**Hand-over after the visit to the vehicle-adaptation workshop**

They refit motorhomes for disabled owners. They want one remote-controlled electric cart, for one customer who can no longer carry his full toilet cassette to the dump point. One cart this year, no series.

**The load.** 22 kg full, on a flat base of 420 x 230 mm. It is lifted on and off by hand, so its base may ride no higher than 300 mm. It must not slide off on the way.

**The route.** Gravel, wet grass and a 10% ramp, at a slow walk of about 2 km/h. Gates are 650 mm wide, and he must turn round in a 3 m lane. Ground clearance 70 mm. Stopped on the ramp, it has to stay there. An hour's driving on a charge.

**Storage.** The camper's locker takes 800 x 650 x 350 mm. Two people lift the cart in: 30 kg at most, without the load.

**Supply.** 12 V. His charger gives 1.4 A through a 5.5 x 2.1 mm barrel plug.

**Control.** His grip is weak: he can't keep a button pressed all the way there. The radio must need no licence. If the link drops, the cart stops by itself, and a bystander must be able to stop it too.

**Surroundings.** Rain and spilt waste water; it is wiped down, not hosed.

**The workshop's own needs.** They will service it themselves with ordinary hand tools and catalogue spares. They also add a lamp and lashings of their own, so leave them places to fix things at both ends.

**Money.** It should cost us no more than 5,000 euro to build. We are a small metalworking job shop: nothing can be spent on moulds or press tools, and one fitter puts it together.

The designer's answer:

## What the trip to the dump point asks

I expect a cart of 25 kg, so 47 kg or 461 N loaded.

- Ramp: 46 N of slope and 18 N of rolling drag (4%), on a 130 mm tyre radius, make 8.4 N m at the wheels. At the 30 kg limit it would be 9.3 N m.
- Speed: 2 km/h on 260 mm tyres is 41 rpm.
- Front wheel: about a quarter of the weight, 115 N. I double it for kerbs, to 230 N.

## Four wheels, one driven axle

| Choice | Option | Result |
|---|---|---|
| Steering | Skid steering | 0.8 x 461 N x 0.2 m = 74 N m to turn on the spot; 176 N a side, or 23 N m a side. Too much motor |
| | Two driven wheels, two castors | With the same tyres and 40 mm of trail, each castor sweeps 340 mm; to stay clear of each other the pair needs 680 mm, over the gate's 650 |
| | **Steered front wheels** | One drive motor and one small steering motor, both on plain relays |
| Reduction | Motor straight on the axle | 4 N m at 160 rpm: too weak and four times too fast |
| | 3/8 inch chain, 11 : 42 | The big sprocket and chain reach 68 mm below the axle, which leaves 62 mm of clearance |
| | **Spur gears, 15 : 57** | Tip radius 44 mm; runs in a closed, greased housing |
| Load bed | Closed 2 mm steel deck | 1.4 kg more, and it shuts the battery in |
| | **Open tray of angle** | The battery hangs in the gap and lifts straight out |
| Battery | Lithium | Saves mass that the limit doesn't need, and costs much more |
| | **12 V 14 Ah lead-acid** | 4.5 kg; the cost aim decides |

The axle is solid. A differential would spare the tyres in turns, but it is one more gearbox to make for a single cart.

## A tray that is also the chassis

Four 55 x 55 x 3 mm aluminium angles form the tray, with walls upward and ledges inward. Strength doesn't set the size. The cassette does: pushed against one wall, its 230 mm base still has 22 mm on the far ledge. A 40 mm angle would leave 7 mm. The ledge screws are countersunk, and everything between the ledges lies below the load face at 262 mm.

The battery stands in a pan on four hangers. Two thumb screws under the ledges free its clamp, and with its leads off it then lifts out from above by its loop.

The front beam hangs on two 20 x 6 mm uprights. Alone, they would bear 215 x 138 / (2 x 80) = 185 MPa at the lower wall screw from the drive's peak push. A loaded head-on hit at full speed, perhaps 700 N, would make that 604 MPa, bend them and could drop the loaded front end. So two 3 mm steel stays run from the bumper's studs back to the side ledges. Their line passes 86 mm from the lower wall screws: 700 x 138 / 86 = 1,120 N, or 560 N each, a fifth of what buckles one. The beam's posts are left with (1,023 - 700) x 82 / (2 x 120) = 110 MPa. A gate post that catches one wheel loads the near stay and post harder; that has to be worked out before release.

## Turning 4 N m into a climb

A bought worm gearmotor gives 4 N m at 160 rpm. Through 15 : 57 that is 15.2 N m, or about 14 after losses, at 42 rpm. At the 28 N m peak the tooth force is 28 / 0.04275 = 655 N, on teeth of module 1.5 and 14 mm face in C45.

The pinion runs between two 6802 bearings, one in the gear housing and one in a carrier dowelled to it. An Oldham coupling takes up the motor's misalignment. The 20 mm axle runs in two 6004 bearings. Its size comes from the wheel bore. A rear tyre carries 132 N at a 64 mm overhang, and side scrub adds 0.8 x 132 N at the 130 mm tyre radius: (8.4 + 13.7 N m) / 785 mm³ = 28 MPa at the bearing.

## Driving a plastic rim

The bought wheels have plastic rims and roller bearings. At 14 N m a wheel, a dog against one 2.5 mm rib would put about 380 N on that rib. Instead, the rear wheels lose their roller cages and get a knurled aluminium sleeve, pressed in and keyed to the axle: 800 N spread over the whole bore, about 0.10 MPa. The dog stays as the wheel's end stop. Its prongs stand 1.25 mm clear of a rib on each side and catch it only if the sleeve slips.

## Steering that survives a kerb

The kingpins stand 93 mm inboard of the tyre's middle. On gravel a wheel resists with 115 N x 0.15 x 93 mm = 1.6 N m; I take 2. Both wheels then need 4 / 0.038 = 105 N in the drag link, and 2.3 N m at most on the 22 mm crank. The motor gives 3.5.

A kerb can push back harder, so the crank sits in a slip clutch: 800 N x 0.35 x 2 faces x 8.55 mm = 4.8 N m. The gearbox bears 7. Limit switches end the travel at 28 degrees and welded stops on both knuckles at 30.

A mesh bumper, 224 mm wide, guards the middle of the linkage from posts; the ends of the track rod reach past it, and still need guards that clear the steered tyres.

## Pieces for a run of one

No moulds or press tools, so every shape comes from stock, sheet or a printer.

| Pieces | Material | Process, and what it asks |
|---|---|---|
| Tray rails | aluminium 6061-T6 | Sawn angle, drilled in a jig |
| Housings, pinion carrier | aluminium 6061-T6 | Milled; each piece's seats and dowel holes are cut in one set-up |
| Collars, spacers, hub sleeves | aluminium 6061-T6 | Turned |
| Deck, battery cage, stays | steel S355, 2 and 3 mm | Laser-cut, bent, zinc plated |
| Uprights | steel S355 | Rear laser-cut, front sawn; blackened |
| Front beam, lugs | steel S235 | Box section and plate, welded; bush seats reamed afterwards |
| Knuckles | steel S355 | Turned and laser-cut, then welded |
| Swivel posts, crank pin, clutch hub | steel 11SMnPb30 | Turned |
| Axle, gear, pinion | steel C45 | Axle ground, teeth hobbed |
| Bumper frame | aluminium 5052-H32, 1.2 mm | Laser-cut, folded, riveted |
| Control box, lid, battery clamp | ASA | Printed |

Wheels, motors, battery, bearings, bushes, coupling, radio and switches are bought.

## Radio, relays and wires

"Forward" steps on and off, so nobody has to hold a button. A main relay feeds both motors, and only the receiver's link signal, behind the stop button, holds it in. When it drops, both motors are cut off and shorted.

Against an obstacle the drive can push with 215 N, and the thermal breaker alone could let it pin a person for up to a minute, "forward" still on. So a cut-out on the relay board drops the main relay and cancels "forward" once the drive motor has drawn too much for a second; only a fresh press of a button lets the relay back in. Its first setting is 13 A, a push of 140 N. The 13 N m climb takes about 9.3 A, and the surge at the start is over sooner.

A 25 A fuse sits beside the plus pole, followed by a 10 A thermal breaker. Drive leads are 2.5 mm². The steering pair runs under the left ledge, and strain relief bushings grip the leads at the walls. No cable crosses a moving joint. The box hangs under the right rear, closed on top, with its lid and drains underneath.

## Putting it together, and taking it apart

1. Weld, ream and plate the beam; weld and plate the knuckles.
2. Bolt up the tray and deck; hang the motor, rear uprights and control box.
3. Lift in the axle, then slide on the gearbox, already greased, and the right housing.
4. Bolt on the front beam and steering drive; add knuckles and linkage, and set the toe with the track rod's nuts.
5. Fit the battery cage, stays, bumper and wires, then the wheels and the battery.

The crank's bush and both limit switches come off downward as one unit.

## Check against the brief

| Target | Verdict |
|---|---|
| 22 kg, base 420 x 230 | Met: 474 x 260 mm between the walls, less up to 6 mm for screw heads; with the load centred, each ledge bears 108 N, at most 108 x 52 / 630 = 9 MPa |
| Doesn't slide off | Met: walls on all four sides, at least 49 mm above the load face |
| Base at 300 mm or lower | Met: 262 mm |
| About 2 km/h | Met: 2.1 km/h at rated motor speed |
| 10% ramp | Met going straight: 8.4 of 14 N m. On full lock I estimate 13 N m: to be tested |
| Stays on the ramp | Not met by worm and shorted motor: the motor turns 120 W into 67 W, 56%; a worm locks only under about 50%, and a shorted motor merely slows the cart. The drive needs a spring-applied brake, to be tested, with a hand release to push the cart when it is dead or to free someone it has pinned. At the 30 kg limit the ramp pulls with 51 N x 130 mm = 6.6 N m at the axle, or 1.7 at the pinion; the brake's size, place and coil supply have to be worked out |
| Gravel and wet grass | To be tested |
| One hour | Not met at a steady 120 W: that takes 10 of 14 Ah, and a lead battery gives less at that rate. I expect about 60%, 8.4 Ah, or 50 minutes; unless the route draws less, which is to be tested, it needs at least 10 / 0.6 = 17 Ah, more for the brake's coil, and a larger cage |
| Clearance 70 mm | Met: 82 mm, under the rear uprights |
| Gate 650 mm | Met: 534 mm straight, about 560 on full lock |
| Turn in 3 m | About 2.2 m by geometry; scrubbing tyres widen it: to be tested |
| Locker 800 x 650 x 350 | Met: about 700 long on full lock, 314 high |
| 30 kg | 25 kg by estimate as drawn. The brake and a larger battery add perhaps 1 kg each, which makes 27: to be weighed |
| 12 V, his charger | Met: matching socket with its own 3 A fuse |
| No held button; licence-free radio | Met: stepped "forward", 433 MHz |
| Stops on a lost link or by a bystander | On the level, wired so; to be tested. On the ramp not met: the shorted motor lets it creep on, so the brake must fall in whenever the main relay drops |
| Rain and spills | Sheds splashes, not sealed: to be tested. The bare axle and blackened uprights would rust, and need wax or paint |
| Hand tools, catalogue spares | Met for screws, bearings, motors and front wheels. A new rear wheel needs its sleeve pressed in, and the pieces we make come from us. We supply a spare rear wheel with its sleeve in |
| Fixing places at both ends | Met: free 5 mm holes in both end walls, six in front and two behind |
| 5,000 euro | Not costed, which has to be done before anything is ordered. Served by the lead battery, bought wheels and motors, the solid axle and no tooling |

Weak spots, all of them open:

- The rear tyres scrub in tight turns. If that spoils the climb on full lock or the 3 m turn, the axle needs a differential after all.
- Nothing reports the steering angle, so the driver centres the wheels by eye. We must ask the customer whether he can; if not, the crank needs a centring switch.
- A push of less than 140 N, as when the tyres spin on wet grass, doesn't trip the cut-out. It can pin a person until the hand transmitter or the stop button ends it: at less than 13 A the 10 A breaker may take very long to open, or never do so. The threshold has to be tested, and set as low as the 13 N m climb allows.

The model that follows has no brake, no guards for the track rod's ends and no larger battery. We won't release it for building until the brake and the guards are in and the hit on one wheel is worked out, nor hand the cart over until the cut-out is tested. The battery's size waits for a measured draw.

design.py (build123d, millimetres) builds the pieces and their assembly, and ends with product, the parts list, where each made piece names the folder of its shop programs. Its other words: bodies: what moves as one, the first standing still; joins: how the copies of a body hold; joints: a tree, each at 0 in the pose drawn; flexible: thin and springy; loops: pins that close a linkage; couples: gears, screws, belts and cables; followers: pushed along until they touch; rolls: how it runs on the floor; cables: drawn only; order: each copy with the way it comes from, and how far; show: about six seconds of the product at work; set: formed after fitting; along: threaded on before the wire is fixed; carries: the load of its use; yearly: how many are made in a year; spec: the ratings, loads, sizes and flows of such a product; drives: what moves each axis; tools: tool points with their payload. Part 1 of 4:

FILE: design.py
"""Radio-controlled cart for a camper's toilet cassette. It drives toward -x; its left side is -y."""
import math

from build123d import *


TAPPING_HOLE, M4_HOLE, M5_HOLE, M6_HOLE, M8_HOLE = 3.4, 4.5, 5.5, 6.6, 8.5
LEAD_IN, WASHER_T = 0.5, 1.6
PLATE_T, PLATE_R = 3, 3
SUNK_HEAD = 9  # ISO 10642 M4: the screws of the ledges lie flush under the cassette

# Wheels, 3.00-4 with a 20 mm roller bearing
TYRE_R, TYRE_W, TREAD_DEPTH, TREAD_PITCHES, TREAD_ROW, TREAD_GROOVE = 130, 82, 3.5, 40, 10, 2.2
CROWN_R, SHOULDER_Z, KERB_RIB_R, TIE_BAR_W = 70, 33, 104, 2
SIDEWALL_RIBS, SIDEWALL_RIB_D, VENT_PIP_R, VENT_PIPS = [(98, 39.8), (67, 32.8)], 2.4, 78, 12
RIM_R, BEAD_R, RIM_W, RIM_FACE, RIBS, RIB_T = 61, 50, 58, 35, 8, 2.5
HUB_L, HUB_D, HUB_SEAT, AXLE_D, WHEEL_PLAY = 75, 42, 35, 20, 0.5
TUBE_R, TUBE_SECTION, BEAD_GAP, VALVE_R, VALVE_Z = 87, 34, 32, 33, 9
AXLE_Z = TYRE_R

# Tray
TRAY_L, TRAY_W, ANGLE, ANGLE_T, TRAY_Z = 480, 266, 55, 3, 256
SIDE_Y = TRAY_W / 2
LEDGE_Z = TRAY_Z + ANGLE_T
LOAD_Z = LEDGE_Z + ANGLE_T
CORNER_HOLES = [(18, 116), (40, 94)]
LEDGE_OUTER_Y, LEDGE_INNER_Y = 113, 91
FRONT_WALL_HOLES, REAR_WALL_HOLES = [(103, 294), (28, 292), (36, 275)], [(118, 286)]
REAR_LEDGE_SCREW, REAR_LEDGE_HOLE = (12, -50), (27, -57)

# Deck
DECK_X0, DECK_X1, DECK_W, SHEET_T, SHEET_R = 312, 423, 250, 2, 3
DECK_SCREW_X, PERFORATION = (324, 408), 18

# Battery, type YB14, and its cage
BATTERY_X0, BATTERY_L, BATTERY_W, BATTERY_H, BATTERY_Z = 213, 89, 134, 166, 92
BATTERY_X = BATTERY_X0 + BATTERY_L / 2
CASE_H, LID_H, POLE_X, POLE_Y, POLE_Z, POLE_H = 146, 14, 224, 55, 253, 9
CELLS, CELL_PITCH, FILLER_X, POLE_W, POLE_WELL, LID_RIDGE = 6, 21.5, 6, 14, 26, (35, 4)
STEM_D, STEM_L = 10, 5
PAD_T, PAD_GAP = 3, 2.9  # the straps' foam pads only steady the battery, so that it lifts out with 70 N
FLOOR_PAD_W, FLOOR_PAD_X, PAN_HOLE, SIDE_PAD, SIDE_PAD_Z = 9, 38.5, 45, (40, 14, 4), 101
WEBBING_W, WEBBING_T, FINGER_LOOP, LOOP_SEAM = 15, 1, 44, 12
CLAMP_W, CLAMP_H, CLAMP_LEG_T, CLAMP_PAD, CLAMP_PAD_Y = 22, 8.5, 5, (20, 12), 58
STRIP_W, CAGE_W, PAN_H = 20, 147, 22
CAGE_L = BATTERY_L + 2 * PAD_GAP + 2 * SHEET_T
PAN_Z = BATTERY_Z - PAD_T - SHEET_T
HANGER_X, HANGER_R, HANGER_HOLES, PAN_SCREW_Z = (221, 283), 6, 8, 100
STRAP_Z = PAN_SCREW_Z + 5 * PERFORATION
LID_Z, FUSE_Z, CLAMP_SCREW_Z = BATTERY_Z + CASE_H + LID_H, STRAP_Z + PERFORATION, STRAP_Z + 2 * PERFORATION
FUSE_BODY, FUSE_REACH, FUSE_TAB_T = (14, 30, 14), 23, 2  # the main fuse, on the right front hanger beside the plus pole
FUSE_X, FUSE_Y = HANGER_X[0] + FUSE_REACH, CAGE_W / 2 + PLATE_T + FUSE_BODY[2] / 2
LEAD_ANGLES = 15, math.degrees(math.atan2(FUSE_Y - POLE_Y, FUSE_X - POLE_X))  # minus, plus

# Rear axle
AXLE_X, REAR_FLAT_T, FLAT_W = 414, 5, 20
HOUSING_DX, HOUSING_DZ, REAR_SCREW_Z = 34, 38, (305, 275)
REAR_FOOT_Z = AXLE_Z - HOUSING_DZ - FLAT_W / 2
HOUSING_T, HOUSING_EDGE, HOUSING_SEAT, SEAT_PRESS = 20, 10, 16, 0.02  # the seats are bored N7
HOUSING_Y = SIDE_Y + REAR_FLAT_T
AXLE_BEARING, PINION_BEARING = (20, 27, 42, 12), (15, 17.9, 24, 5)  # 6004 and 6802, both sealed: bore, inner ring, outside, width
SPACER_D, SPACER_L = 26, 20
BEARING_Y = HOUSING_Y + HOUSING_SEAT - AXLE_BEARING[3]
REAR_HUB_Y = HOUSING_Y + HOUSING_SEAT + SPACER_L
DOG_Y = REAR_HUB_Y + HUB_L + 2 * WHEEL_PLAY
DOG_D, DOG_L, DOG_LUG_T, DOG_REACH, DOG_PIN_Z, DOG_PIN_D = 28, 17, 8, 40, 6, 5
PRONG_R, PRONG_W, PRONG_T, PRONG_L, PRONG_GAP, DOG_ANGLE = 29.5, 15, 8, 42, 5, 230
HUB_SLEEVE_PRESS, HUB_FLANGE_D, HUB_FLANGE_T = 0.1, 40, HUB_L / 2 - RIM_FACE
AXLE_L = 2 * (DOG_Y + DOG_L)
AXLE_FIT = 19.99  # 20 h6
TIE_ROD_D, TIE_ROD_L = 8, 342
COLLAR_D, COLLAR_L, COLLAR_SCREWS = 36, 22, (0, 120)

# Drive: 160 rpm and 4 N m through 15 : 57 give 42 rpm, 2.1 km/h and 14 N m; loaded, on full lock up a 10% slope, the cart needs 13
MODULE, PINION_TEETH, GEAR_TEETH, PROFILE_SHIFT, BACKLASH = 1.5, 15, 57, 0.4, 0.1
GEAR_FACE, GEAR_L, GEAR_HUB_D = 14, 55, 34
PINION_STUB_D, PINION_JOURNAL_D, PINION_NECK_D, PINION_FLOAT = 9.99, 14.99, 17.5, 0.2
CARRIER_W, CARRIER_T, CARRIER_SCREW, CARRIER_DOWEL, DOWEL, LOBE_D = 44, 7, (13.5, 13.5), (18, -4), (3, 16), 50
CARRIER_THREAD, DOWEL_SEAT = (4, 10, 3.3, 13), (3, 8, 2.8, 10)  # blind holes: diameter and depth as finished, and as drilled
OLDHAM_D, OLDHAM_L, OLDHAM_HUB, OLDHAM_TONGUE, OLDHAM_GAP, OLDHAM_Y = 30, 40, 15, (8, 4), 0.5, 88
DRIFT_HOLE, DRIFT_PITCH = 4, 19  # two holes to knock the pinion's bearing out of its blind seat
GEAR_ROOMS, GEAR_GAP, ROOM_WALL, COVER_T, COVER_GAP = (88.5, 29), 1, 3, 1, 1.5  # the gears run greased inside the left housing
HOUSING_BOSSES, BOSS_TOP = (54, 38), 30
AXLE_KEY, MOTOR_KEY = (6, 32, 3.5, 2.8), (3, 12, 1.8, 1.4)  # DIN 6885 A: width, length, depth in shaft and in hub
ROOM_DEPTH = GEAR_FACE + 2 * GEAR_GAP
ROOM_END_Y = HOUSING_Y + COVER_T + ROOM_DEPTH
GEAR_Y, PINION_Y = ROOM_END_Y - GEAR_L, OLDHAM_Y + OLDHAM_L - OLDHAM_HUB
PINION_L = ROOM_END_Y + PINION_BEARING[3] - PINION_Y
HUB_SPACER_L = REAR_HUB_Y - ROOM_END_Y - AXLE_BEARING[3]
GEAR_KEY_Y, WHEEL_KEY_Y = GEAR_Y + GEAR_L / 2, REAR_HUB_Y + HUB_L / 2
AXLE_KEYWAYS = (-WHEEL_KEY_Y, GEAR_KEY_Y, WHEEL_KEY_Y)
CENTRES = MODULE * (PINION_TEETH + GEAR_TEETH) / 2
MOTOR_Z = AXLE_Z + CENTRES
MOTOR_Y, MOTOR_SHAFT_D, MOTOR_BOSS_R, MOTOR_BOSS_ANGLE = 28, 10, 26, 30
GEARCASE_R, GEARCASE_Z0, GEARCASE_Z1, NOSE_Z, WORM_OFFSET = 32, 14, 46, 58, 30
CAN_D, CAN_X0, CAN_X1, END_BELL, BELL_STEP, BELL_BOSS = 56, -104, -40, 14, (48, 4), (22, 5)
GEARCASE_SCREWS = (10, 170, 240, 300)
WORM_Z = (GEARCASE_Z0 + GEARCASE_Z1) / 2
MOTOR_SOCKET = (-24, 51)
BRACKET_X0, BRACKET_X1, BRACKET_FLANGE = 336, 420, 62
BRACKET_SCREWS = [(x, y) for x in (348, 382) for y in (-8, 24)]

# Front beam
UPRIGHT_Y, FRONT_FLAT_T, UPRIGHT_Z0, UPRIGHT_Z1 = 51, 6, 170, 310
WALL_SCREW_Z, POST_SCREW_Z, POST_TOP = (301, 268), (234, 214, 194), 244
BEAM_L, BEAM_W, BEAM_H, BEAM_WALL, BEAM_R, BEAM_Z = 286, 30, 20, 2, 2, 176
BEAM_TOP, BEAM_FOOT = BEAM_Z + BEAM_H / 2, BEAM_Z - BEAM_H / 2
LUG_T, LUG_W, LUG_R, TOP_LUG, BOTTOM_LUG = 6, 38, 6, (-26, 33), (-24, 21)
STOP_CORNER_R = 3  # the bottom lug's outer corners, which leave the lock stop a straight edge to meet
PLUG, PLUG_SCREW_Y = (25, 16, 15), 135
KINGPIN_X, KINGPIN_Y = BEAM_W / 2, 110
BUSH_BORE, BUSH_D, BUSH_L, BUSH_FLANGE, BUSH_T = 16, 22, 16, 28, 3

# Knuckles and linkage: 4 N m on the two kingpins is 105 N in the link, and 2.3 N m at most on the crank
STEER, LOCK, HARD_LOCK = 24, 28, 30  # the limit switches end the travel at LOCK, the knuckles' stops at HARD_LOCK
LOCK_STOP_T, LOCK_STOP_Z = 10, 143
STUB_REACH, STUB_HEAD_D, STUB_HEAD_L, STUB_L, STUB_FIT = 93, 25, 28, 155, 19.95
KINGPIN_D, KINGPIN_FOOT_D, KINGPIN_TIP_D, KINGPIN_Z0, WELD_PLAY, RUN_PLAY, END_PLAY = 20, 14, 12, 110, 0.1, 0.05, 0.4
KINGPIN_FLOAT = 1  # more than the welded beam strays, so that the bolt on top can't clamp the bushes
THRUST_Z, KINGPIN_TOP = BEAM_FOOT - LUG_T - BUSH_T, BEAM_TOP + LUG_T + BUSH_T + KINGPIN_FLOAT
KINGPIN_THREAD, KINGPIN_DRILLED = 21, 26
ARM_L, ARM_T, ARM_Z, ARM_ROOT_D, ARM_EYE_D = 38, 4, 112, 24, 20
POST_D, POST_H, PIVOT_D, ROD_Z, ROD_HOLE, TRACK_ROD_L, COUPLING_L = 14, 15, 8, 124, 6.2, 280, 18
POST_FLATS, SPOT_FACE_D = 11, 12  # flat seats for the track rod's nuts
CLIP_GROOVE, CLIP_T, CLIP_SLOT, CLIP_TAIL = 6, 0.7, 0.75, 2  # DIN 6799 size 6
CRANK_X, CRANK_Y, CRANK_R, CRANK_T, CRANK_Z, CRANK_EYE_D = 10, -11, 22, 7.5, 113.5, 13
CRANK_PIN_D, CRANK_PIN_PRESS, CRANK_PIN_COLLAR, CAM_R, VALLEY_R = 6, 0.03, 12, 16, 12.5
RAMP_ANGLE = math.degrees(math.acos(VALLEY_R / CAM_R))
CRANK_BUSH = (12, 14, 7, 20)  # bore, outside, length, flange
# Slip clutch: 800 N on two linings of friction 0.35 hold 5 N m, or 230 N in the link; the gearbox bears 7 N m
CLUTCH_D, CLUTCH_PITCH, CLUTCH_FLATS, CLUTCH_RECESS, CLUTCH_TOP, CLUTCH_MOUTH = 12, 1, 10.5, (22.6, 3), 16, 2
LINING, CLUTCH_WASHER, DISC_SPRING = (12.2, 22, 1), (12.2, 25, 2), (12.2, 25, 0.9)  # bore, outside, thickness
DISC_SPRING_H, CLUTCH_NUT = 1.1, (17, 4)  # the nut presses the spring down from its free height of 1.6
LINK_L, LINK_T, LINK_W, LINK_KNEE = 122.5, 3, 16, (25, 13)  # the knee passes the steady plate
LINK_Z = ARM_Z - END_PLAY - LINK_T

# Steering motor and bracket
STEER_PLATE_X, STEER_PLATE_W, STEER_PLATE_TOP, STEER_SCREW_Y, EAR_R = 46, 100, 250, 25, 8
STEER_ENTRY_Z, STRIP_Z, STRIP_SCREW, SPARE_SCREW, SPARE_HOLES = 218, 190, (13.5, 3), (18, 226), [(27, 210, 7), (38, 226, 5)]
SHELF_Z, SHELF_X0, SHELF_HOLE = 128, -10, 24
GEARBOX_L, GEARBOX_W, GEARBOX_H, GEARBOX_END, STEER_CAN_D, STEER_CAN_L = 58, 40, 33, 18, 31.5, 52
STEER_SHAFT_D, STEER_SHAFT_L, STEER_FLAT, STEER_FLAT_L, STEER_TAG_Y, STEER_TAG_L = 8, 15, 3, 12, 10.4, 8
GEARBOX_HOLES = [(x, y) for x in (-35, 13) for y in (-15, 15)]
STANDOFF_D, STANDOFF_WALL, SLEEVE_HOLE = 10, 1.5, 10.2
STEADY_TOP, STEADY_NOSE_R, STEADY_X0, STEADY_X1, STEADY_SCREW, STEADY_HOLE = 112, 10.5, 28, 45, (36, 42), 6.8
LIMIT_T, LIMIT_PITCH, LIMIT_HINGE, LIMIT_LIFT, LIMIT_SWING, LIMIT_TAB = 6.4, 9.5, (-8.6, 7.6), 12.5, 10.5, (8, -9.3)
LIMIT_ROLLER, ROLLER_D, LIMIT_ANGLE, LIMIT_SLOT = (16, 3.4), 4.8, 12, (5, 3)
LIMIT_PRESSED = 9  # degrees of the lever on the cam's dwell, set in the slots: it switches at 7.5

# Bumper
BUMPER_X, BUMPER_Z, BUMPER_H, BUMPER_HALF, WING_L, WING_ANGLE = -78, 173.5, 137, 88, 37, 50
BUMPER_T, BUMPER_R, BUMPER_LIP, BORDER, END_BORDER, BUMPER_SEAM = 1.2, 1.5, 7.5, 18, 20, 0.2
MESH_WIRE, MESH_PITCH, MESH_T, MESH_ROWS, MESH_COLUMNS = 1.6, 11, 3.3, 11, 20
RIVET_HOLE, RIVETS = 3.3, [(14, 60), (25, 38.5)]
STUD_Y, STUD_Z, STUD_L, STUD_TIP = 76, 178.5, 133, -90
STAY_X, STAY_BEND, STAY_END, STAY_HEEL = 194, 184, 204, 190  # screw in the ledge, upper bend, end, and height of the lower bend

# Control box, under the right rear of the tray
BOX_X0, BOX_Y0, BOX_L, BOX_W, BOX_H, BOX_WALL, BOX_SPACER = 318, 4, 154, 126, 59, 3, 12
BOX_TOP = LEDGE_Z - SHEET_T - BOX_SPACER
BOX_X, BOX_Y, BOX_REAR = BOX_X0 + BOX_L / 2, BOX_Y0 + BOX_W / 2, BOX_X0 + BOX_L
BOX_SCREWS = [(x, y) for x in (330, 412) for y in (40, 68)]
LID_PITCH, PILOT, INSERT_D, INSERT_L = (BOX_L - 12, BOX_W - 12), 2.3, 5, 6
PANEL_Z, PANEL_ROW, BREAKER_Y, SWITCH_Y, SOCKET_Y, STOP_Y = 216, 11, 108, 82, 61, 32
ENTRY_Z, BATTERY_ENTRY_Y, STEER_ENTRY_X, AERIAL_Z, BREAKER_TAB = 195, 101, 345, 226, 8
DRAINS, DRAIN_D, LID_LIP, LID_PLAY = [(335, 109), (455, 25)], 3, 2, 0.3  # the aerial hangs out of the first drain
# Strain relief bushings: hole, its flats, panel, height of the head, length, width and height of the cord
POWER_RELIEF, STEERING_RELIEF = (12.7, 11.4, 2.4, 6.6, 16.5, 7.2, 3.8), (8, 7.3, 1.6, 4.8, 12, 5, 2.6)
POWER_WIRE, THIN_WIRE, SIGNAL_WIRE = 3.4, 2.3, 1.6  # over the insulation of 2.5, 0.75 and 0.34 mm2
BOARD_X, BOARD_Y, BOARD_L, BOARD_W, BOARD_T, BOARD_POST, BOARD_PITCH = 375, 53, 90, 76, 1.6, 10, (80, 66)
RECEIVER_X, RECEIVER_Y, RECEIVER, RECEIVER_PITCH, RECEIVER_POST = 372, 109, (52, 30, 15), 62, 8
# Connectors on the board: x, y, angle, poles, pitch, height when mated
CONNECTORS = {"J1": (27, -32, 0, 2, 7.2, 24), "J2": (-5, -32, 0, 2, 7.2, 24), "J3": (-38.5, 22, 0, 2, 3.96, 16), "J4": (30, 33, 0, 2, 2.5, 10), "J5": (6, 33, 0, 7, 2.5, 10)}
PIN_HOLES = {7.2: 4.5, 3.96: 1.7, 2.5: 1}  # by pitch: XT60, JST VH and JST XH
LOOM_CLIP_X, LOOM_CLIP_REACH, LOOM_CLIP_T, SWITCH_THROW = (130, 252), 10.5, 2.4, 13
LOOM_Y = LEDGE_INNER_Y + LOOM_CLIP_REACH

UP = (Align.CENTER, Align.CENTER, Align.MIN)
DOWN = (Align.CENTER, Align.CENTER, Align.MAX)
SIDES = (-1, 1)
X, Y, Z = Vector(1, 0, 0), Vector(0, 1, 0), Vector(0, 0, 1)


def polar(radius, angle):
    return Vector(radius * math.cos(math.radians(angle)), radius * math.sin(math.radians(angle)))


def turned(*corners):
    """Half section, as (radius, z), of a piece that is turned about z."""
    with BuildSketch(Plane.XZ, mode=Mode.PRIVATE) as half:
        with BuildLine():
            Polyline(*corners, close=True)
        make_face()
    return half.sketch


def ring_section(bore, outside, length):
    """Half section of a ring with all four edges chamfered."""
    r, R, c = bore / 2, outside / 2, LEAD_IN
    return turned((r + c, 0), (R - c, 0), (R, c), (R, length - c), (R - c, length), (r + c, length), (r, length - c), (r, c))


def folded(plane, outside, thickness, radius):
    """Section of a strip whose outer face follows the corners given, turning left at each."""
    corners = [Vector(p) for p in outside]
    normals = [Z.cross(b - a).normalized() for a, b in zip(corners, corners[1:])]
    reach = radius + thickness
    centres = [c + (m + n) * reach / (1 + m.dot(n)) for c, m, n in zip(corners, normals[:1] + normals, normals + normals[-1:])]
    with BuildSketch(plane, mode=Mode.PRIVATE) as section:
        with BuildLine():
            for r in (radius, reach):
                for a, b, n in zip(centres, centres[1:], normals):
                    Line(a - n * r, b - n * r)
                for centre, m, n in zip(centres[1:], normals, normals[1:]):
                    RadiusArc(centre - m * r, centre - n * r, -r)
            for end in (0, -1):
                Line(corners[end], corners[end] + normals[end] * thickness)
        make_face()
    return section.sketch


def tapered(root_d, tip_d, length, angle=0):
    """Outline of a lever: two circles and their tangents."""
    lean = math.degrees(math.acos((root_d - tip_d) / 2 / length))
    tip = polar(length, angle)
    with BuildSketch(mode=Mode.PRIVATE) as lever:
        with BuildLine():
            nose = ThreePointArc(*(tip + polar(tip_d / 2, angle + a) for a in (-lean, 0, lean)))
            heel = ThreePointArc(*(polar(root_d / 2, angle + a) for a in (lean, 180, -lean)))
            Line(nose @ 1, heel @ 0)
            Line(heel @ 1, nose @ 0)
        make_face()
    return lever.sketch


def holes(plane, centres, diameter):
    with BuildSketch(plane, mode=Mode.PRIVATE) as circles:
        with Locations(*centres):
            Circle(diameter / 2)
    return circles.sketch


def blind_hole(diameter, depth, drill, drilled):
    """A tapped or reamed hole that rises from z = 0, and the drill's hole beyond it."""
    with BuildPart(mode=Mode.PRIVATE) as hole:
        revolve(turned((0, 0), (diameter / 2, 0), (diameter / 2, depth), (drill / 2, depth), (drill / 2, drilled), (0, drilled + 0.3 * drill)), axis=Axis.Z)
    return hole.part


def flatted_hole(plane, diameter, flats):
    """A hole with two flats, such as a strain relief bushing snaps into."""
    with BuildSketch(plane, mode=Mode.PRIVATE) as cut_out:
        Circle(diameter / 2)
        Rectangle(2 * diameter, flats, mode=Mode.INTERSECT)
    return cut_out.sketch


def mouths(part, end):
    """Edges of the holes in the lowest (0) or highest (-1) face, the smallest first."""
    return ShapeList(wire.edge() for wire in part.faces().sort_by(Axis.Z)[end].inner_wires()).sort_by(SortBy.RADIUS)


# ---------------------------------------------------------------- tray

def angle_section():
    with BuildSketch(Plane.YZ, mode=Mode.PRIVATE) as section:
        Rectangle(ANGLE, ANGLE_T, align=Align.MIN)
        Rectangle(ANGLE_T, ANGLE, align=Align.MIN)
    return section.sketch


def side_rail_holes(loom):
    """Holes of a side rail, as (x, from the heel, diameter): those of the ledge and those of the wall."""
    ledge = [(x, y) for corner, y in CORNER_HOLES for x in (corner, TRAY_L - corner)]
    ledge += [(x, y) for x in HANGER_X for y in (LEDGE_INNER_Y, LEDGE_OUTER_Y)]
    ledge += [(x, LEDGE_OUTER_Y) for x in DECK_SCREW_X]
    ledge += [(STAY_X, LEDGE_INNER_Y)]
    ledge += [(x, LEDGE_INNER_Y) for x in LOOM_CLIP_X if loom]
    wall = [(AXLE_X + s * HOUSING_DX - TRAY_L / 2, z - LEDGE_Z, M5_HOLE) for s in SIDES for z in REAR_SCREW_Z]
    return [(x - TRAY_L / 2, SIDE_Y - y, M4_HOLE) for x, y in ledge], wall


def rail(length, ledge, wall):
    with BuildPart() as part:
        extrude(angle_section(), amount=length / 2, both=True)
        for plane, drilled in ((Plane.XY, ledge), (Plane.XZ, wall)):
            with BuildSketch(plane):
                for x, across, diameter in drilled:
                    with Locations((x, across)):
                        Circle(diameter / 2)
            extrude(amount=ANGLE_T, both=True, mode=Mode.SUBTRACT)
    return part.part


def side_rail(loom):
    ledge, wall = side_rail_holes(loom)
    with BuildPart() as part:
        add(rail(TRAY_L - 2 * ANGLE_T, ledge, wall))
        with Locations(*[(x, across, ANGLE_T) for x, across, _ in ledge]):
            CounterSinkHole(M4_HOLE / 2, SUNK_HEAD / 2, ANGLE_T, counter_sink_angle=90)
    return part.part


def make_left_rail():
    return side_rail(loom=True)


def make_right_rail():
    with BuildPart() as part:
        add(side_rail(loom=False))
        mirror(about=Plane.YZ, mode=Mode.REPLACE)
    return part.part


def end_rail(wall, spare=()):
    ledge = [(s * y, x, M4_HOLE) for x, y in CORNER_HOLES for s in SIDES] + [(y, x, M5_HOLE) for x, y in spare]
    return rail(TRAY_W, ledge, [(s * y, z - TRAY_Z, d) for y, z, d in wall for s in SIDES])


def make_front_rail():
    return end_rail([(UPRIGHT_Y, z, M6_HOLE) for z in WALL_SCREW_Z] + [(y, z, 5) for y, z in FRONT_WALL_HOLES])


def make_rear_rail():
    return end_rail([(y, z, 5) for y, z in REAR_WALL_HOLES], (REAR_LEDGE_SCREW, REAR_LEDGE_HOLE))


def make_deck():
    middle = (DECK_X0 + DECK_X1) / 2
    bolts = [(x - middle, y) for x, y in BRACKET_SCREWS]
    screws = [(x - middle, s * LEDGE_OUTER_Y) for x in DECK_SCREW_X for s in SIDES] + [(x - middle, y) for x, y in BOX_SCREWS]
    grid = [((i - 2.5) * PERFORATION, j * PERFORATION) for i in range(6) for j in range(-4, 5)]
    pattern = [p for p in grid if all(math.dist(p, q) > 10 for q in bolts + screws)]
    with BuildPart() as part:
        with BuildSketch():
            RectangleRounded(DECK_X1 - DECK_X0, DECK_W, 3)
            with Locations(*bolts, *pattern):
                Circle(M5_HOLE / 2, mode=Mode.SUBTRACT)
            with Locations(*screws):
                Circle(M4_HOLE / 2, mode=Mode.SUBTRACT)
        extrude(amount=SHEET_T)
    return part.part


# ---------------------------------------------------------------- battery and cage

def make_battery_hanger():
    inner = CAGE_W / 2
    drop, flange = LEDGE_Z - PAN_SCREW_Z + STRIP_W / 2, LEDGE_OUTER_Y + STRIP_W / 2 - inner
    with BuildPart() as part:
        extrude(folded(Plane.YZ, [(flange, 0), (0, 0), (0, -drop)], PLATE_T, HANGER_R), amount=STRIP_W / 2, both=True)
        extrude(holes(Plane.XY, [(0, y - inner) for y in (LEDGE_INNER_Y, LEDGE_OUTER_Y)], M4_HOLE), amount=-PLATE_T, mode=Mode.SUBTRACT)
        extrude(holes(Plane.XZ, [(0, PAN_SCREW_Z - LEDGE_Z + k * PERFORATION) for k in range(HANGER_HOLES)], M5_HOLE), amount=-PLATE_T, mode=Mode.SUBTRACT)
    return part.part


def make_battery_pan():
    x, y, setback = CAGE_L / 2, CAGE_W / 2, SHEET_T + SHEET_R + 1
    level = PAN_SCREW_Z - PAN_Z
    front, rear = (h - BATTERY_X for h in HANGER_X)
    with BuildPart() as part:
        extrude(folded(Plane.YZ, [(-y, PAN_H), (-y, 0), (y, 0), (y, PAN_H)], SHEET_T, SHEET_R), amount=x - setback, both=True)
        extrude(folded(Plane.XZ, [(-x, PAN_H), (-x, 0), (x, 0), (x, PAN_H)], SHEET_T, SHEET_R), amount=y - setback, both=True)
        extrude(holes(Plane.XZ, [(h, level) for h in (front, front + 21, rear - 21, rear)], M5_HOLE), amount=y, both=True, mode=Mode.SUBTRACT)
        extrude(holes(Plane.YZ, [(k * PERFORATION, level) for k in range(-3, 4)], M5_HOLE), amount=x, both=True, mode=Mode.SUBTRACT)
        Cylinder(PAN_HOLE / 2, SHEET_T, align=UP, mode=Mode.SUBTRACT)  # drains the pan, and lets fingers push the battery up
    return part.part


def strap(reach, perforated):
    """A band round one face of the battery; reach: from its outer face to its screws."""
    y, leg = CAGE_W / 2, reach + STRIP_W / 2
    with BuildPart() as part:
        extrude(folded(Plane.XY, [(leg, y), (0, y), (0, -y), (leg, -y)], SHEET_T, SHEET_R), amount=STRIP_W / 2, both=True)
        extrude(holes(Plane.XZ, [(reach, 0)], M5_HOLE), amount=y, both=True, mode=Mode.SUBTRACT)
        if perforated:
            extrude(holes(Plane.YZ, [(k * PERFORATION, 0) for k in range(-3, 4)], M6_HOLE), amount=SHEET_T, mode=Mode.SUBTRACT)
    return part.part


def make_front_strap():
    return strap(HANGER_X[0] - BATTERY_X + CAGE_L / 2, perforated=True)


def make_rear_strap():
    return strap(BATTERY_X + CAGE_L / 2 - HANGER_X[1], perforated=False)


def pad(length, width, thickness):
    with BuildPart() as part:
        with BuildSketch():
            RectangleRounded(length, width, 2)
        extrude(amount=thickness)
    return part.part


def make_floor_pad():
    return pad(FLOOR_PAD_W, BATTERY_W - 4, PAD_T)


def make_strap_pad():
    return pad(STRIP_W + 4, BATTERY_W - 8, PAD_T)


def make_side_pad():
    return pad(*SIDE_PAD)


def make_clamp_pad():
    return pad(*CLAMP_PAD, PAD_T)


def make_battery_clamp():
    """A bridge over the battery's lid, its origin on the lid. Its legs, behind the rear hangers."""
    screw_z, outer = CLAMP_SCREW_Z - LID_Z, CAGE_W / 2
    inner, foot, arch = outer - CLAMP_LEG_T, screw_z - CLAMP_W / 2, CLAMP_PAD_Y - CLAMP_PAD[1] / 2
    with BuildPart() as part:
        with BuildSketch(Plane.YZ) as section:
            Polygon((0, CLAMP_H), (0, PAD_T + 1), (arch - 2, PAD_T + 1), (arch - 1, PAD_T), (inner, PAD_T), (inner, foot), (outer, foot), (outer, CLAMP_H), align=None)
            chamfer(section.vertices().group_by(Axis.Y)[0], 1)
            fillet(section.vertices().group_by(Axis.Y)[-1].sort_by(Axis.X)[-1], 3)
            mirror(about=Plane.YZ)
        extrude(amount=CLAMP_W / 2, both=True)
        extrude(holes(Plane.XZ, [(0, screw_z)], INSERT_D), amount=outer, both=True, mode=Mode.SUBTRACT)
    return part.part


def make_lifting_loop():
    """A band of webbing, tight round the battery, with two finger loops that lie flat on the lid."""
    t, gap, lid = WEBBING_T, 0.2, CASE_H + LID_H
    with BuildPart() as part:
        with BuildSketch(Plane.YZ):
            with Locations((0, lid / 2)):
                RectangleRounded(BATTERY_W + 2 * t, lid + 2 * t, t)
                Rectangle(BATTERY_W, lid, mode=Mode.SUBTRACT)
            with Locations((0, lid)):
                Rectangle(2 * FINGER_LOOP + LOOP_SEAM, 3 * t + 2 * gap, align=(Align.CENTER, Align.MIN))
            for layer, length in ((1, FINGER_LOOP), (2, FINGER_LOOP - t)):
                with Locations((0, lid + layer * (t + gap) - gap / 2)), GridLocations(LOOP_SEAM + length, 0, 2, 1):
                    Rectangle(length, gap, mode=Mode.SUBTRACT)
        extrude(amount=WEBBING_W / 2, both=True)
    return part.part


def make_battery_case():
    with BuildPart() as part:
        with BuildSketch():
            RectangleRounded(BATTERY_L, BATTERY_W, 3)
        extrude(amount=CASE_H)
        fillet(part.edges().group_by(Axis.Z)[0], 2)
    return part.part


FILLER_HOLES = [(FILLER_X, (k - (CELLS - 1) / 2) * CELL_PITCH, CASE_H + LID_H) for k in range(CELLS)]
POLE_FEET = [(POLE_X - BATTERY_X, s * POLE_Y, POLE_Z - POLE_H - BATTERY_Z) for s in SIDES]


def make_battery_lid():
    with BuildPart() as part:
        with BuildSketch(Plane.XY.offset(CASE_H)):
            RectangleRounded(BATTERY_L, BATTERY_W, 3)
        extrude(amount=LID_H)
        fillet(part.edges().group_by(Axis.Z)[-1], 1.5)
        with Locations(*POLE_FEET):
            Box(POLE_WELL, POLE_WELL, LID_H, align=UP, mode=Mode.SUBTRACT)
        with BuildSketch(Plane.XY.offset(CASE_H + LID_H)):  # ridge between the poles
            with Locations(((LID_RIDGE[0] - BATTERY_L) / 2 + 2, 0)):
                RectangleRounded(LID_RIDGE[0], 2 * POLE_Y - POLE_WELL, 2)
        extrude(amount=LID_RIDGE[1])
        with Locations(*POLE_FEET, *FILLER_HOLES):
            Cylinder(STEM_D / 2, STEM_L, align=DOWN, mode=Mode.SUBTRACT)
    return part.part


def make_battery_plugs():
    with BuildPart() as part:
        with Locations(*FILLER_HOLES):
            Cylinder(7, 3, align=UP)
            Box(3, 12, BATTERY_H - CASE_H - LID_H, align=UP)
            Cylinder(STEM_D / 2, STEM_L, align=DOWN)
    return part.part


def make_battery_poles():
    with BuildPart() as part:
        with Locations(*POLE_FEET):
            Box(POLE_W, POLE_W, POLE_H, align=UP)
            Cylinder(STEM_D / 2, STEM_L, align=DOWN)
            Cylinder(3, POLE_H, align=UP, mode=Mode.SUBTRACT)  # M6
    return part.part


def make_pole_boot():
    """Pushed over the plus pole, it covers the screw and the ring terminal."""
    along = (Align.MIN, Align.CENTER, Align.MAX)
    with BuildPart() as part:
        for wall, mode in ((1, Mode.ADD), (0, Mode.SUBTRACT)):
            with Locations((0, 0, -7)):
                Box(POLE_W + 2 * wall, POLE_W + 2 * wall, 13 + wall, align=UP, mode=mode)
            with Locations(Location((0, 0, 4.5 + wall), LEAD_ANGLES[1])):
                Box(23.5, 5 + 2 * wall, 6 if wall else 12, align=along, mode=mode)
    return part.part


def make_fuse_holder():
    with BuildPart() as part:
        with Locations((FUSE_REACH, 0)):
            Box(*FUSE_BODY, align=UP)
        with Locations((FUSE_REACH + 12, 0, 1)):
            Box(24, FUSE_BODY[1] - 4, FUSE_BODY[2] - 2, align=UP)  # cap over the blade fuse
        fillet(part.edges().group_by(Axis.X)[-1], 2)
        with BuildSketch():
            add(tapered(12, 12, FUSE_REACH))
            Circle(M5_HOLE / 2, mode=Mode.SUBTRACT)
        extrude(amount=FUSE_TAB_T)
    return part.part


# ---------------------------------------------------------------- rear axle

def flat_bar(thickness, z0, z1, drilled):
    """An upright of flat bar from height z0 to z1, with holes as (height, diameter)."""
    with BuildPart() as part:
        Box(FLAT_W, thickness, z1 - z0, align=UP)
        for z, diameter in drilled:
            extrude(holes(Plane.XZ, [(0, z - z0)], diameter), amount=thickness, both=True, mode=Mode.SUBTRACT)
    return part.part


def make_rear_upright():
    with BuildPart() as part:
        with BuildSketch(Plane.XZ):
            with Locations((0, FLAT_W / 2)):
                Circle(FLAT_W / 2)
                Rectangle(FLAT_W, LEDGE_Z + ANGLE - REAR_FOOT_Z - FLAT_W / 2, align=(Align.CENTER, Align.MIN))
            for heights, diameter in ((REAR_SCREW_Z, M5_HOLE), ([AXLE_Z + s * HOUSING_DZ for s in SIDES], M8_HOLE)):
                with Locations(*[(0, z - REAR_FOOT_Z) for z in heights]):
                    Circle(diameter / 2, mode=Mode.SUBTRACT)
        extrude(amount=REAR_FLAT_T / 2, both=True)
    return part.part


# Bearing seats: height above the axle, diameter, depth, and the diameter and depth of the bore behind the shoulder
LEFT_SEATS = [(0, AXLE_BEARING[2] - SEAT_PRESS, ROOM_DEPTH + AXLE_BEARING[3], 36, BOSS_TOP),
              (CENTRES, PINION_BEARING[2] - SEAT_PRESS, ROOM_DEPTH + PINION_BEARING[3], 21, BOSS_TOP - 4)]
RIGHT_SEATS = [(0, AXLE_BEARING[2] - SEAT_PRESS, HOUSING_SEAT, 36, HOUSING_T)]
CARRIER_SEATS = [(0, PINION_BEARING[2] - SEAT_PRESS, PINION_BEARING[3], 21, CARRIER_T)]
HOUSING_BOLTS = [(s * HOUSING_DX, s * t * HOUSING_DZ) for s in SIDES for t in SIDES]
CARRIER_SCREWS, CARRIER_DOWELS = ([(s * x, y) for s in SIDES] for x, y in (CARRIER_SCREW, CARRIER_DOWEL))


def housing(body, seats, mouth, bolts=HOUSING_BOLTS, bolt_hole=M8_HOLE):
    """Drills a body for its bolts and bores its seats, which begin at the depth of the mouth."""
    with BuildPart() as part:
        add(body)
        extrude(holes(Plane.XY, bolts, bolt_hole), amount=HOUSING_T, mode=Mode.SUBTRACT)
        for height, seat, depth, bore, bore_depth in seats:
            with Locations((0, height, mouth)):
                Cylinder(bore / 2, bore_depth - mouth, align=UP, mode=Mode.SUBTRACT)
                Cylinder(seat / 2, depth - mouth, align=UP, mode=Mode.SUBTRACT)
                Cone(seat / 2 + LEAD_IN, seat / 2, LEAD_IN, align=UP, mode=Mode.SUBTRACT)
    return part.part


def left_housing_outline():
    half = GEAR_ROOMS[0] / 2 + ROOM_WALL
    with BuildSketch(mode=Mode.PRIVATE) as outline:
        RectangleRounded(2 * half, 2 * half, half - HOUSING_DX)
        with Locations((0, CENTRES / 2)):
            SlotCenterToCenter(CENTRES, LOBE_D, rotation=90)
        fillet([v for v in outline.vertices() if abs(v.Y - half) < 0.01 and abs(v.X) < LOBE_D / 2 + 1], 6.5)
    return outline.sketch


def make_left_housing():
    with BuildPart() as body:
        extrude(left_housing_outline(), amount=HOUSING_T)
        extrude(tapered(*HOUSING_BOSSES, CENTRES, 90), amount=BOSS_TOP, dir=Z)
        for height, room in zip((0, CENTRES), GEAR_ROOMS):
            with Locations((0, height)):
                Cylinder(room / 2, ROOM_DEPTH, align=UP, mode=Mode.SUBTRACT)
        extrude(holes(Plane.XY, [(s * DRIFT_PITCH / 2, CENTRES) for s in SIDES], DRIFT_HOLE), amount=BOSS_TOP, mode=Mode.SUBTRACT)
        for centres, sizes in ((CARRIER_SCREWS, CARRIER_THREAD), (CARRIER_DOWELS, DOWEL_SEAT)):
            hole = blind_hole(*sizes)
            with Locations((0, CENTRES)), Locations(*centres):
                add(hole, mode=Mode.SUBTRACT)
    return housing(body.part, LEFT_SEATS, ROOM_DEPTH)


def make_pinion_carrier():
    """Dowelled to the left housing, between the uprights, it holds the pinion's inner bearing in line with the outer one."""
    with BuildPart() as body:
        with BuildSketch() as outline:
            Circle(LOBE_D / 2)
            Rectangle(CARRIER_W, LOBE_D, mode=Mode.INTERSECT)
            fillet([v for v in outline.vertices() if abs(v.X) > 1], 5)
            with Locations(*CARRIER_DOWELS):
                Circle(DOWEL[0] / 2, mode=Mode.SUBTRACT)
        extrude(amount=CARRIER_T)
    return housing(body.part, CARRIER_SEATS, 0, CARRIER_SCREWS, M4_HOLE)


def make_right_housing():
    with BuildPart() as body:
        with BuildSketch():
            RectangleRounded(2 * (HOUSING_DX + HOUSING_EDGE), 2 * (HOUSING_DZ + HOUSING_EDGE), HOUSING_EDGE)
        extrude(amount=HOUSING_T)
    return housing(body.part, RIGHT_SEATS, 0)


def make_gear_cover():
    """Clamped between the uprights and the left housing, it shuts fingers out and grease in."""
    with BuildPart() as part:
        with BuildSketch():
            add(left_housing_outline())
            with Locations(*HOUSING_BOLTS):
                Circle(M8_HOLE / 2, mode=Mode.SUBTRACT)
            for height, hub in ((0, GEAR_HUB_D), (CENTRES, PINION_NECK_D)):
                with Locations((0, height)):
                    Circle(hub / 2 + COVER_GAP, mode=Mode.SUBTRACT)
            for centres, diameter in ((CARRIER_SCREWS, M4_HOLE), (CARRIER_DOWELS, DOWEL[0] + 0.3)):
                with Locations((0, CENTRES)), Locations(*centres):
                    Circle(diameter / 2, mode=Mode.SUBTRACT)
        extrude(amount=COVER_T)
    return part.part


def make_rear_axle():
    with BuildPart() as part:
        Cylinder(AXLE_FIT / 2, AXLE_L)
        chamfer(part.edges().filter_by(GeomType.CIRCLE), 1)
        with BuildSketch(Plane.YZ.offset(AXLE_D / 2 - AXLE_KEY[2])):
            with Locations(*[(0, middle) for middle in AXLE_KEYWAYS]):
                SlotOverall(AXLE_KEY[1], AXLE_KEY[0], rotation=90)
        extrude(amount=AXLE_KEY[0], mode=Mode.SUBTRACT)
        extrude(holes(Plane.XZ, [(0, s * (DOG_Y + DOG_PIN_Z)) for s in SIDES], DOG_PIN_D), amount=AXLE_D, both=True, mode=Mode.SUBTRACT)
    return part.part


def make_axle_spacer():
    with BuildPart() as part:
        revolve(ring_section(AXLE_D + 0.5, SPACER_D, SPACER_L), axis=Axis.Z)
    return part.part


def make_hub_spacer():
    with BuildPart() as part:
        revolve(ring_section(AXLE_D + 0.5, SPACER_D, HUB_SPACER_L), axis=Axis.Z)
    return part.part


def make_collar():
    with BuildPart() as part:
        revolve(ring_section(AXLE_D, COLLAR_D, COLLAR_L), axis=Axis.Z)
        for angle in COLLAR_SCREWS:
            extrude(holes(Plane.YZ.rotated((0, 0, angle)), [(0, COLLAR_L / 2)], 6), amount=COLLAR_D, mode=Mode.SUBTRACT)  # M6
    return part.part


def make_hub_sleeve():
    """Keyed to the axle and pressed into a rear wheel in place of its roller cage, it drives the rim all round its bore."""
    with BuildPart() as part:
        revolve(ring_section(AXLE_D, HUB_SEAT + HUB_SLEEVE_PRESS, HUB_L), axis=Axis.Z)  # straight knurl DIN 82 RAA 0.6, 35.4 over its crests, drawn plain
        revolve(ring_section(AXLE_D, HUB_FLANGE_D, HUB_FLANGE_T), axis=Axis.Z)
        Box(AXLE_D / 2 + AXLE_KEY[3], AXLE_KEY[0], HUB_L, align=(Align.MIN, Align.CENTER, Align.MIN), mode=Mode.SUBTRACT)
    return part.part


def make_drive_dog():
    with BuildPart() as part:
        Cylinder(DOG_D / 2, DOG_L, align=UP)
        with BuildSketch(Plane.XY.offset(DOG_L)) as outline:
            Rectangle(DOG_REACH, DOG_D, align=(Align.MIN, Align.CENTER))
            fillet(outline.vertices().group_by(Axis.X)[-1], 6)
            Circle(DOG_D / 2)
        extrude(amount=-DOG_LUG_T)
        Cylinder(AXLE_D / 2, DOG_L, align=UP, mode=Mode.SUBTRACT)
        Cone(AXLE_D / 2 + LEAD_IN, AXLE_D / 2, LEAD_IN, align=UP, mode=Mode.SUBTRACT)
        extrude(holes(Plane.XZ, [(0, DOG_PIN_Z)], DOG_PIN_D), amount=DOG_D, both=True, mode=Mode.SUBTRACT)
    return part.part


def make_prong():
    """It stands beside a rib of the plastic rim, and meets it only if the hub sleeve should slip."""
    with BuildPart() as part:
        Box(PRONG_W, PRONG_T, PRONG_L, align=UP)
    return part.part


def gear_outline(teeth, shift):
    """Involute teeth of 20 degrees, shifted outward by so many modules, the first on +x."""
    pitch = MODULE * teeth / 2
    base, root, tip = pitch * math.cos(math.radians(20)), pitch - (1.25 - shift) * MODULE, pitch + (1 + shift) * MODULE
    thickness = MODULE * (math.pi / 2 + 2 * shift * math.tan(math.radians(20))) - BACKLASH

    def half_tooth(radius):
        roll = lambda r: math.sqrt((r / base) ** 2 - 1) - math.acos(base / r)
        return math.degrees(thickness / (2 * pitch) + roll(pitch) - roll(radius))

    start = max(base, root + 0.45 * MODULE)
    radii = [start + (tip - start) * k / 4 for k in range(5)]
    foot = half_tooth(start) + math.degrees(0.3 * MODULE / root)
    spacing = 360 / teeth
    with BuildSketch(mode=Mode.PRIVATE) as outline:
        with BuildLine(mode=Mode.PRIVATE) as tooth:
            for s in SIDES:
                Spline(*[polar(r, s * half_tooth(r)) for r in radii])
                RadiusArc(polar(start, s * half_tooth(start)), polar(root, s * foot), s * 0.55 * MODULE)
            ThreePointArc(*[polar(tip, s * half_tooth(tip)) for s in (-1, 0, 1)])
            ThreePointArc(polar(root, foot), polar(root, spacing / 2), polar(root, spacing - foot))
        make_face([edge.rotate(Axis.Z, k * spacing) for k in range(teeth) for edge in tooth.edges()])
    return outline.sketch


def make_axle_gear():
    with BuildPart() as part:
        Cylinder(GEAR_HUB_D / 2, GEAR_L - GEAR_GAP, align=UP)
        chamfer(part.edges().group_by(Axis.Z)[0], LEAD_IN)
        Cylinder(SPACER_D / 2, GEAR_L, align=UP)  # rests on the bearing's inner ring
        with BuildSketch(Plane.XY.offset(GEAR_L - GEAR_GAP)):
            add(gear_outline(GEAR_TEETH, -PROFILE_SHIFT))
        extrude(amount=-GEAR_FACE)
        Cylinder(AXLE_D / 2, GEAR_L, align=UP, mode=Mode.SUBTRACT)
        Cone(AXLE_D / 2 + LEAD_IN, AXLE_D / 2, LEAD_IN, align=UP, mode=Mode.SUBTRACT)
        Box(AXLE_D / 2 + AXLE_KEY[3], AXLE_KEY[0], GEAR_L, align=(Align.MIN, Align.CENTER, Align.MIN), mode=Mode.SUBTRACT)
    return part.part


def motor_keyway(middle):
    with BuildSketch(Plane.YZ.offset(MOTOR_SHAFT_D / 2 - MOTOR_KEY[2]), mode=Mode.PRIVATE) as keyway:
        with Locations((0, middle)):
            SlotOverall(MOTOR_KEY[1], MOTOR_KEY[0], rotation=90)
    return keyway.sketch


def make_pinion():
    """Cut on its own shaft, with a journal on each side of the teeth and a keyed stub for the coupling."""
    stub, journal, neck, c = PINION_STUB_D / 2, PINION_JOURNAL_D / 2, PINION_NECK_D / 2, LEAD_IN
    inner, outer = HOUSING_Y + PINION_FLOAT - PINION_Y, ROOM_END_Y - PINION_Y
    with BuildPart() as part:
        revolve(turned((0, 0), (stub - c, 0), (stub, c), (stub, OLDHAM_HUB), (journal - c, OLDHAM_HUB), (journal, OLDHAM_HUB + c), (journal, inner), (neck, inner),
                       (neck, outer), (journal, outer), (journal, PINION_L - c), (journal - c, PINION_L), (0, PINION_L)), axis=Axis.Z)
        with BuildSketch(Plane.XY.offset(outer - GEAR_GAP)):
            add(gear_outline(PINION_TEETH, PROFILE_SHIFT))
        extrude(amount=-GEAR_FACE)
        extrude(motor_keyway(OLDHAM_HUB / 2), amount=MOTOR_KEY[0], mode=Mode.SUBTRACT)
    return part.part


def make_coupling_hub():
    with BuildPart() as part:
        Cylinder(OLDHAM_D / 2, OLDHAM_HUB, align=UP)
        with BuildSketch(Plane.XY.offset(OLDHAM_HUB)):
            Circle(OLDHAM_D / 2)
            Rectangle(2 * OLDHAM_D, OLDHAM_TONGUE[0] - RUN_PLAY, rotation=45, mode=Mode.INTERSECT)
        extrude(amount=OLDHAM_TONGUE[1])
        Cylinder(MOTOR_SHAFT_D / 2, OLDHAM_L, align=UP, mode=Mode.SUBTRACT)
        Box(MOTOR_SHAFT_D / 2 + MOTOR_KEY[3], MOTOR_KEY[0], OLDHAM_L, align=(Align.MIN, Align.CENTER, Align.MIN), mode=Mode.SUBTRACT)
        extrude(holes(Plane.XZ, [(0, OLDHAM_HUB / 2)], 4), amount=OLDHAM_D, mode=Mode.SUBTRACT)  # M4
    return part.part

def make_coupling_disc():
    """It slides on the tongues of both hubs, so that the motor need not stand in line with the pinion."""
    thickness = OLDHAM_L - 2 * (OLDHAM_HUB + OLDHAM_GAP)
    with BuildPart() as part:
        Cylinder(OLDHAM_D / 2, thickness)
        with Locations(*[Location((0, 0, s * thickness / 2), -s * 45) for s in SIDES]):
            Box(2 * OLDHAM_D, OLDHAM_TONGUE[0], 2 * OLDHAM_TONGUE[1], mode=Mode.SUBTRACT)
    return part.part


MOTOR_BOSSES = [polar(MOTOR_BOSS_R, MOTOR_BOSS_ANGLE + 120 * k) for k in range(3)]


def make_motor_bracket():
    """Its origin lies on the motor's shaft; it hangs from the deck and is clamped on the two tie rods."""
    top, x0, x1 = LEDGE_Z - SHEET_T - MOTOR_Z, BRACKET_X0 - AXLE_X, BRACKET_X1 - AXLE_X
    neck, rod, foot = top - 16, (HOUSING_DX, HOUSING_DZ - CENTRES), -MOTOR_BOSS_R - 10
    with BuildPart() as part:
        extrude(folded(Plane.YZ.offset(x0), [(BRACKET_FLANGE, top), (0, top), (0, neck)], PLATE_T, PLATE_R), amount=x1 - x0, dir=(1, 0, 0))
        with BuildSketch(Plane.XZ) as web:
            Polygon((x0, neck), (x0, 25), (-rod[0] - 9, foot), (rod[0] + 12, foot), (rod[0] + 12, 20), (x1, neck), align=None)
            fillet([v for v in web.vertices() if v.Y < neck - 1], 10)
            with Locations(*MOTOR_BOSSES):
                Circle(M6_HOLE / 2, mode=Mode.SUBTRACT)
            with Locations(*[(s * rod[0], rod[1]) for s in SIDES]):
                Circle(9 / 2, mode=Mode.SUBTRACT)
        extrude(amount=-PLATE_T)
        extrude(holes(Plane.XY.offset(top), [(x - AXLE_X, y + MOTOR_Y) for x, y in BRACKET_SCREWS], M5_HOLE), amount=-PLATE_T, mode=Mode.SUBTRACT)
    return part.part


def worm_plane(x):
    """A plane across the drive motor's armature."""
    return Plane(origin=(x, WORM_OFFSET, WORM_Z), x_dir=(0, 1, 0), z_dir=(1, 0, 0))


def make_drive_gearcase():
    with BuildPart() as part:
        with Locations((0, 0, GEARCASE_Z0)):
            Cylinder(GEARCASE_R, GEARCASE_Z1 - GEARCASE_Z0, align=UP)
        fillet(part.edges().filter_by(GeomType.CIRCLE), 2)
        with Locations((0, 0, GEARCASE_Z1)):
            Cylinder(GEARCASE_R - 4, 2, align=DOWN, mode=Mode.SUBTRACT)
        with Locations((0, 0, GEARCASE_Z1 - 2)):
            Cone(11, 9, NOSE_Z - GEARCASE_Z1 + 2, align=UP)  # bearing of the output shaft
        for angle in (0, 60, 120):
            with BuildSketch(Plane.XZ.rotated((0, 0, angle))):
                Polygon((-29, GEARCASE_Z1 - 3), (29, GEARCASE_Z1 - 3), (8, NOSE_Z - 2), (-8, NOSE_Z - 2), align=None)
            extrude(amount=1.2, both=True)  # ribs
        extrude(holes(worm_plane(CAN_X1), [(0, 0)], 24), amount=GEARCASE_R - CAN_X1)  # barrel of the worm
        extrude(holes(worm_plane(CAN_X1), [(0, 0)], CAN_D), amount=6)
        extrude(holes(worm_plane(CAN_X1), [(0, 0)], 36), amount=14)
        extrude(holes(worm_plane(CAN_X1), [(0, s * (CAN_D / 2 - 5)) for s in SIDES], 8), amount=9)  # heads of the can's two screws
        with Locations(*[polar(GEARCASE_R + 1, angle) + Z * (GEARCASE_Z1 - 3) for angle in GEARCASE_SCREWS]):  # lugs and screws of the case
            Cylinder(4.5, 12, align=DOWN)
            Cylinder(3.2, 4, align=UP)
        with Locations((*MOTOR_SOCKET, WORM_Z)):
            Box(12, 10, 14, align=(Align.MAX, Align.CENTER, Align.CENTER))  # socket of the two leads
        with Locations(*MOTOR_BOSSES):
            Cylinder(5.8, GEARCASE_Z0 + 4, align=UP)
            Cylinder(3, 13, align=UP, mode=Mode.SUBTRACT)
        with Locations((0, 0, WORM_Z - 10)):
            Cylinder(MOTOR_SHAFT_D / 2 + 0.05, NOSE_Z, align=UP, mode=Mode.SUBTRACT)
    return part.part


def make_drive_motor_can():
    with BuildPart() as part:
        extrude(holes(worm_plane(CAN_X1), [(0, 0)], CAN_D - 1), amount=CAN_X0 + END_BELL - CAN_X1)
        with BuildSketch(Plane.XY.offset(WORM_Z + CAN_D / 2 - 4)):
            with Locations(((CAN_X0 + CAN_X1) / 2, WORM_OFFSET)):
                SlotOverall(26, 6, rotation=90)
        extrude(amount=5, mode=Mode.SUBTRACT)  # dent that holds the magnets
    return part.part


def make_drive_motor_bell():
    with BuildPart() as part:
        for diameter, start, radius in ((CAN_D, BELL_STEP[1], 1.5), (BELL_STEP[0], 0, 3), (BELL_BOSS[0], -BELL_BOSS[1], 2)):
            extrude(holes(worm_plane(CAN_X0 + start), [(0, 0)], diameter), amount=END_BELL - start)
            fillet(part.edges().group_by(Axis.X)[0], radius)
    return part.part


def make_drive_motor_shaft():
    seat = OLDHAM_Y - MOTOR_Y
    with BuildPart() as part:
        with Locations((0, 0, WORM_Z - 10)):
            Cylinder(MOTOR_SHAFT_D / 2, seat + OLDHAM_HUB - (WORM_Z - 10), align=UP)
        chamfer(part.edges().group_by(Axis.Z)[-1], LEAD_IN)
        with Locations((0, 0, seat)):
            Cylinder(7.5, 1, align=DOWN)  # circlip
        extrude(motor_keyway(seat + OLDHAM_HUB / 2), amount=MOTOR_KEY[0], mode=Mode.SUBTRACT)
    return part.part


# ---------------------------------------------------------------- wheels, about z, the valve at +x

def make_tyre():
    carcass = CROWN_R - TREAD_DEPTH
    centre = TYRE_R - CROWN_R
    shoulder = centre + math.sqrt(carcass ** 2 - SHOULDER_Z ** 2)
    step, side = 360 / TREAD_PITCHES, TYRE_W / 2
    with BuildPart(mode=Mode.PRIVATE) as blocks:  # one pitch of the tread: five diamonds and two shoulder lugs
        for row in range(-3, 4):
            tilt = row * TREAD_ROW / CROWN_R
            normal = Vector(math.cos(tilt), 0, math.sin(tilt))
            top = Vector(centre, 0, 0) + normal * (CROWN_R - 0.3)
            along, across = math.pi * top.X / TREAD_PITCHES - 0.7 * TREAD_GROOVE, TREAD_ROW - 0.7 * TREAD_GROOVE
            turn = Rot(0, 0, row % 2 * step / 2)
            crown = Plane(turn * Plane(origin=top, x_dir=(0, math.copysign(1, row), 0), z_dir=normal).location)
            with BuildSketch(crown):
                if abs(row) < 3:
                    Polygon((along, 0), (0, across), (-along, 0), (0, -across), align=None)
                else:
                    Polygon((0, -across), (along - 1, -1), (along - 1, 7), (1 - along, 7), (1 - along, -1), align=None)
            extrude(amount=-5.5 if abs(row) < 3 else -7)
            if row % 2 == 0:
                with BuildSketch(crown.offset(-0.8)):  # tie bars to the four blocks beside it
                    for s in SIDES:
                        Rectangle(2 * TREAD_ROW, TIE_BAR_W, rotation=s * 45)
                extrude(amount=-4)
        for s in SIDES:
            with BuildSketch(Plane.XZ.rotated((0, 0, step / 2))):
                Polygon(*[(r, s * z) for r, z in [(120, 30), (120, 35), (112, side - 1), (108, side - 1.5), (108, 30)][::s]], align=None)
            extrude(amount=6.5, both=True)  # the lug runs down the shoulder
    with BuildPart() as part:
        with BuildSketch(Plane.XZ):
            with BuildLine():
                ThreePointArc((shoulder, -SHOULDER_Z), (TYRE_R - TREAD_DEPTH, 0), (shoulder, SHOULDER_Z))
                for s in SIDES:
                    Line((shoulder, s * SHOULDER_Z), (KERB_RIB_R + 2, s * (side - 2)))
                    ThreePointArc((KERB_RIB_R + 2, s * (side - 2)), (KERB_RIB_R, s * side), (KERB_RIB_R - 2, s * (side - 1.3)))
                    ThreePointArc((KERB_RIB_R - 2, s * (side - 1.3)), (TUBE_R + 4, s * side), (RIM_R, s * RIM_W / 2))
                    Line((RIM_R, s * RIM_W / 2), (BEAD_R, s * RIM_W / 2))
                Line((BEAD_R, -RIM_W / 2), (BEAD_R, RIM_W / 2))
            make_face()
            with Locations(*[(r, s * z) for r, z in SIDEWALL_RIBS for s in SIDES]):
                Circle(SIDEWALL_RIB_D / 2)
            with Locations((TUBE_R, 0)):
                Circle(TUBE_SECTION, mode=Mode.SUBTRACT)
            with Locations((BEAD_R, 0)):
                Rectangle(24, BEAD_GAP, mode=Mode.SUBTRACT)  # open between the beads
        revolve(axis=Axis.Z)
        with Locations(*[(0, 0, s * (side - 2.5)) for s in SIDES]), PolarLocations(VENT_PIP_R, VENT_PIPS, 15):
            Cylinder(0.8, 4)  # pips from the mould's vents
        with PolarLocations(0, TREAD_PITCHES):
            add(blocks.part)
    return part.part


def make_rim():
    seat, well = RIM_W / 2, 40
    with BuildPart() as part:
        with BuildSketch(Plane.XZ) as half:
            Polygon((HUB_SEAT / 2, 0), (BEAD_R, 0), (BEAD_R, seat), (RIM_R, seat), (RIM_R, RIM_FACE), (BEAD_R - 1, RIM_FACE - 1), (BEAD_R - 3, 15),
                    (well, 14), (well - 1, 1.5), (HUB_D / 2, 1.5), (HUB_D / 2, RIM_FACE), (HUB_SEAT / 2, RIM_FACE), align=None)
            fillet([v for v in half.vertices() if v.X > well and v.Y > seat + 1], 3)
            mirror(about=Plane.XZ)
        revolve(axis=Axis.Z)
        with PolarLocations((HUB_D / 2 + BEAD_R) / 2 - 1, RIBS, 180 / RIBS):
            Box(BEAD_R - HUB_D / 2 + 1, RIB_T, 2 * RIM_FACE - 10)
        extrude(holes(Plane.YZ.offset(VALVE_R), [(0, VALVE_Z)], 8.2), amount=BEAD_R, mode=Mode.SUBTRACT)
    return part.part


def make_inner_tube():
    with BuildPart() as part:
        with BuildSketch(Plane.YZ):
            for inset, mode in ((0.2, Mode.ADD), (1.7, Mode.SUBTRACT)):
                with Locations((TUBE_R, 0)):
                    Circle(TUBE_SECTION - inset, mode=mode)
                    Rectangle(TUBE_R - BEAD_R - inset, BEAD_GAP - 2 * inset, align=(Align.MAX, Align.CENTER), mode=mode)
        revolve(axis=Axis.Z)
        extrude(holes(Plane.YZ.offset(VALVE_R), [(0, VALVE_Z)], 7), amount=BEAD_R + 1 - VALVE_R)  # valve, through the rim
        with Locations((VALVE_R, 0, VALVE_Z - 5)):
            Cylinder(4, 24, align=UP)
        with Locations((VALVE_R, 0, VALVE_Z + 19)):
            Cylinder(4.8, 11, align=UP)  # its cap
    return part.part
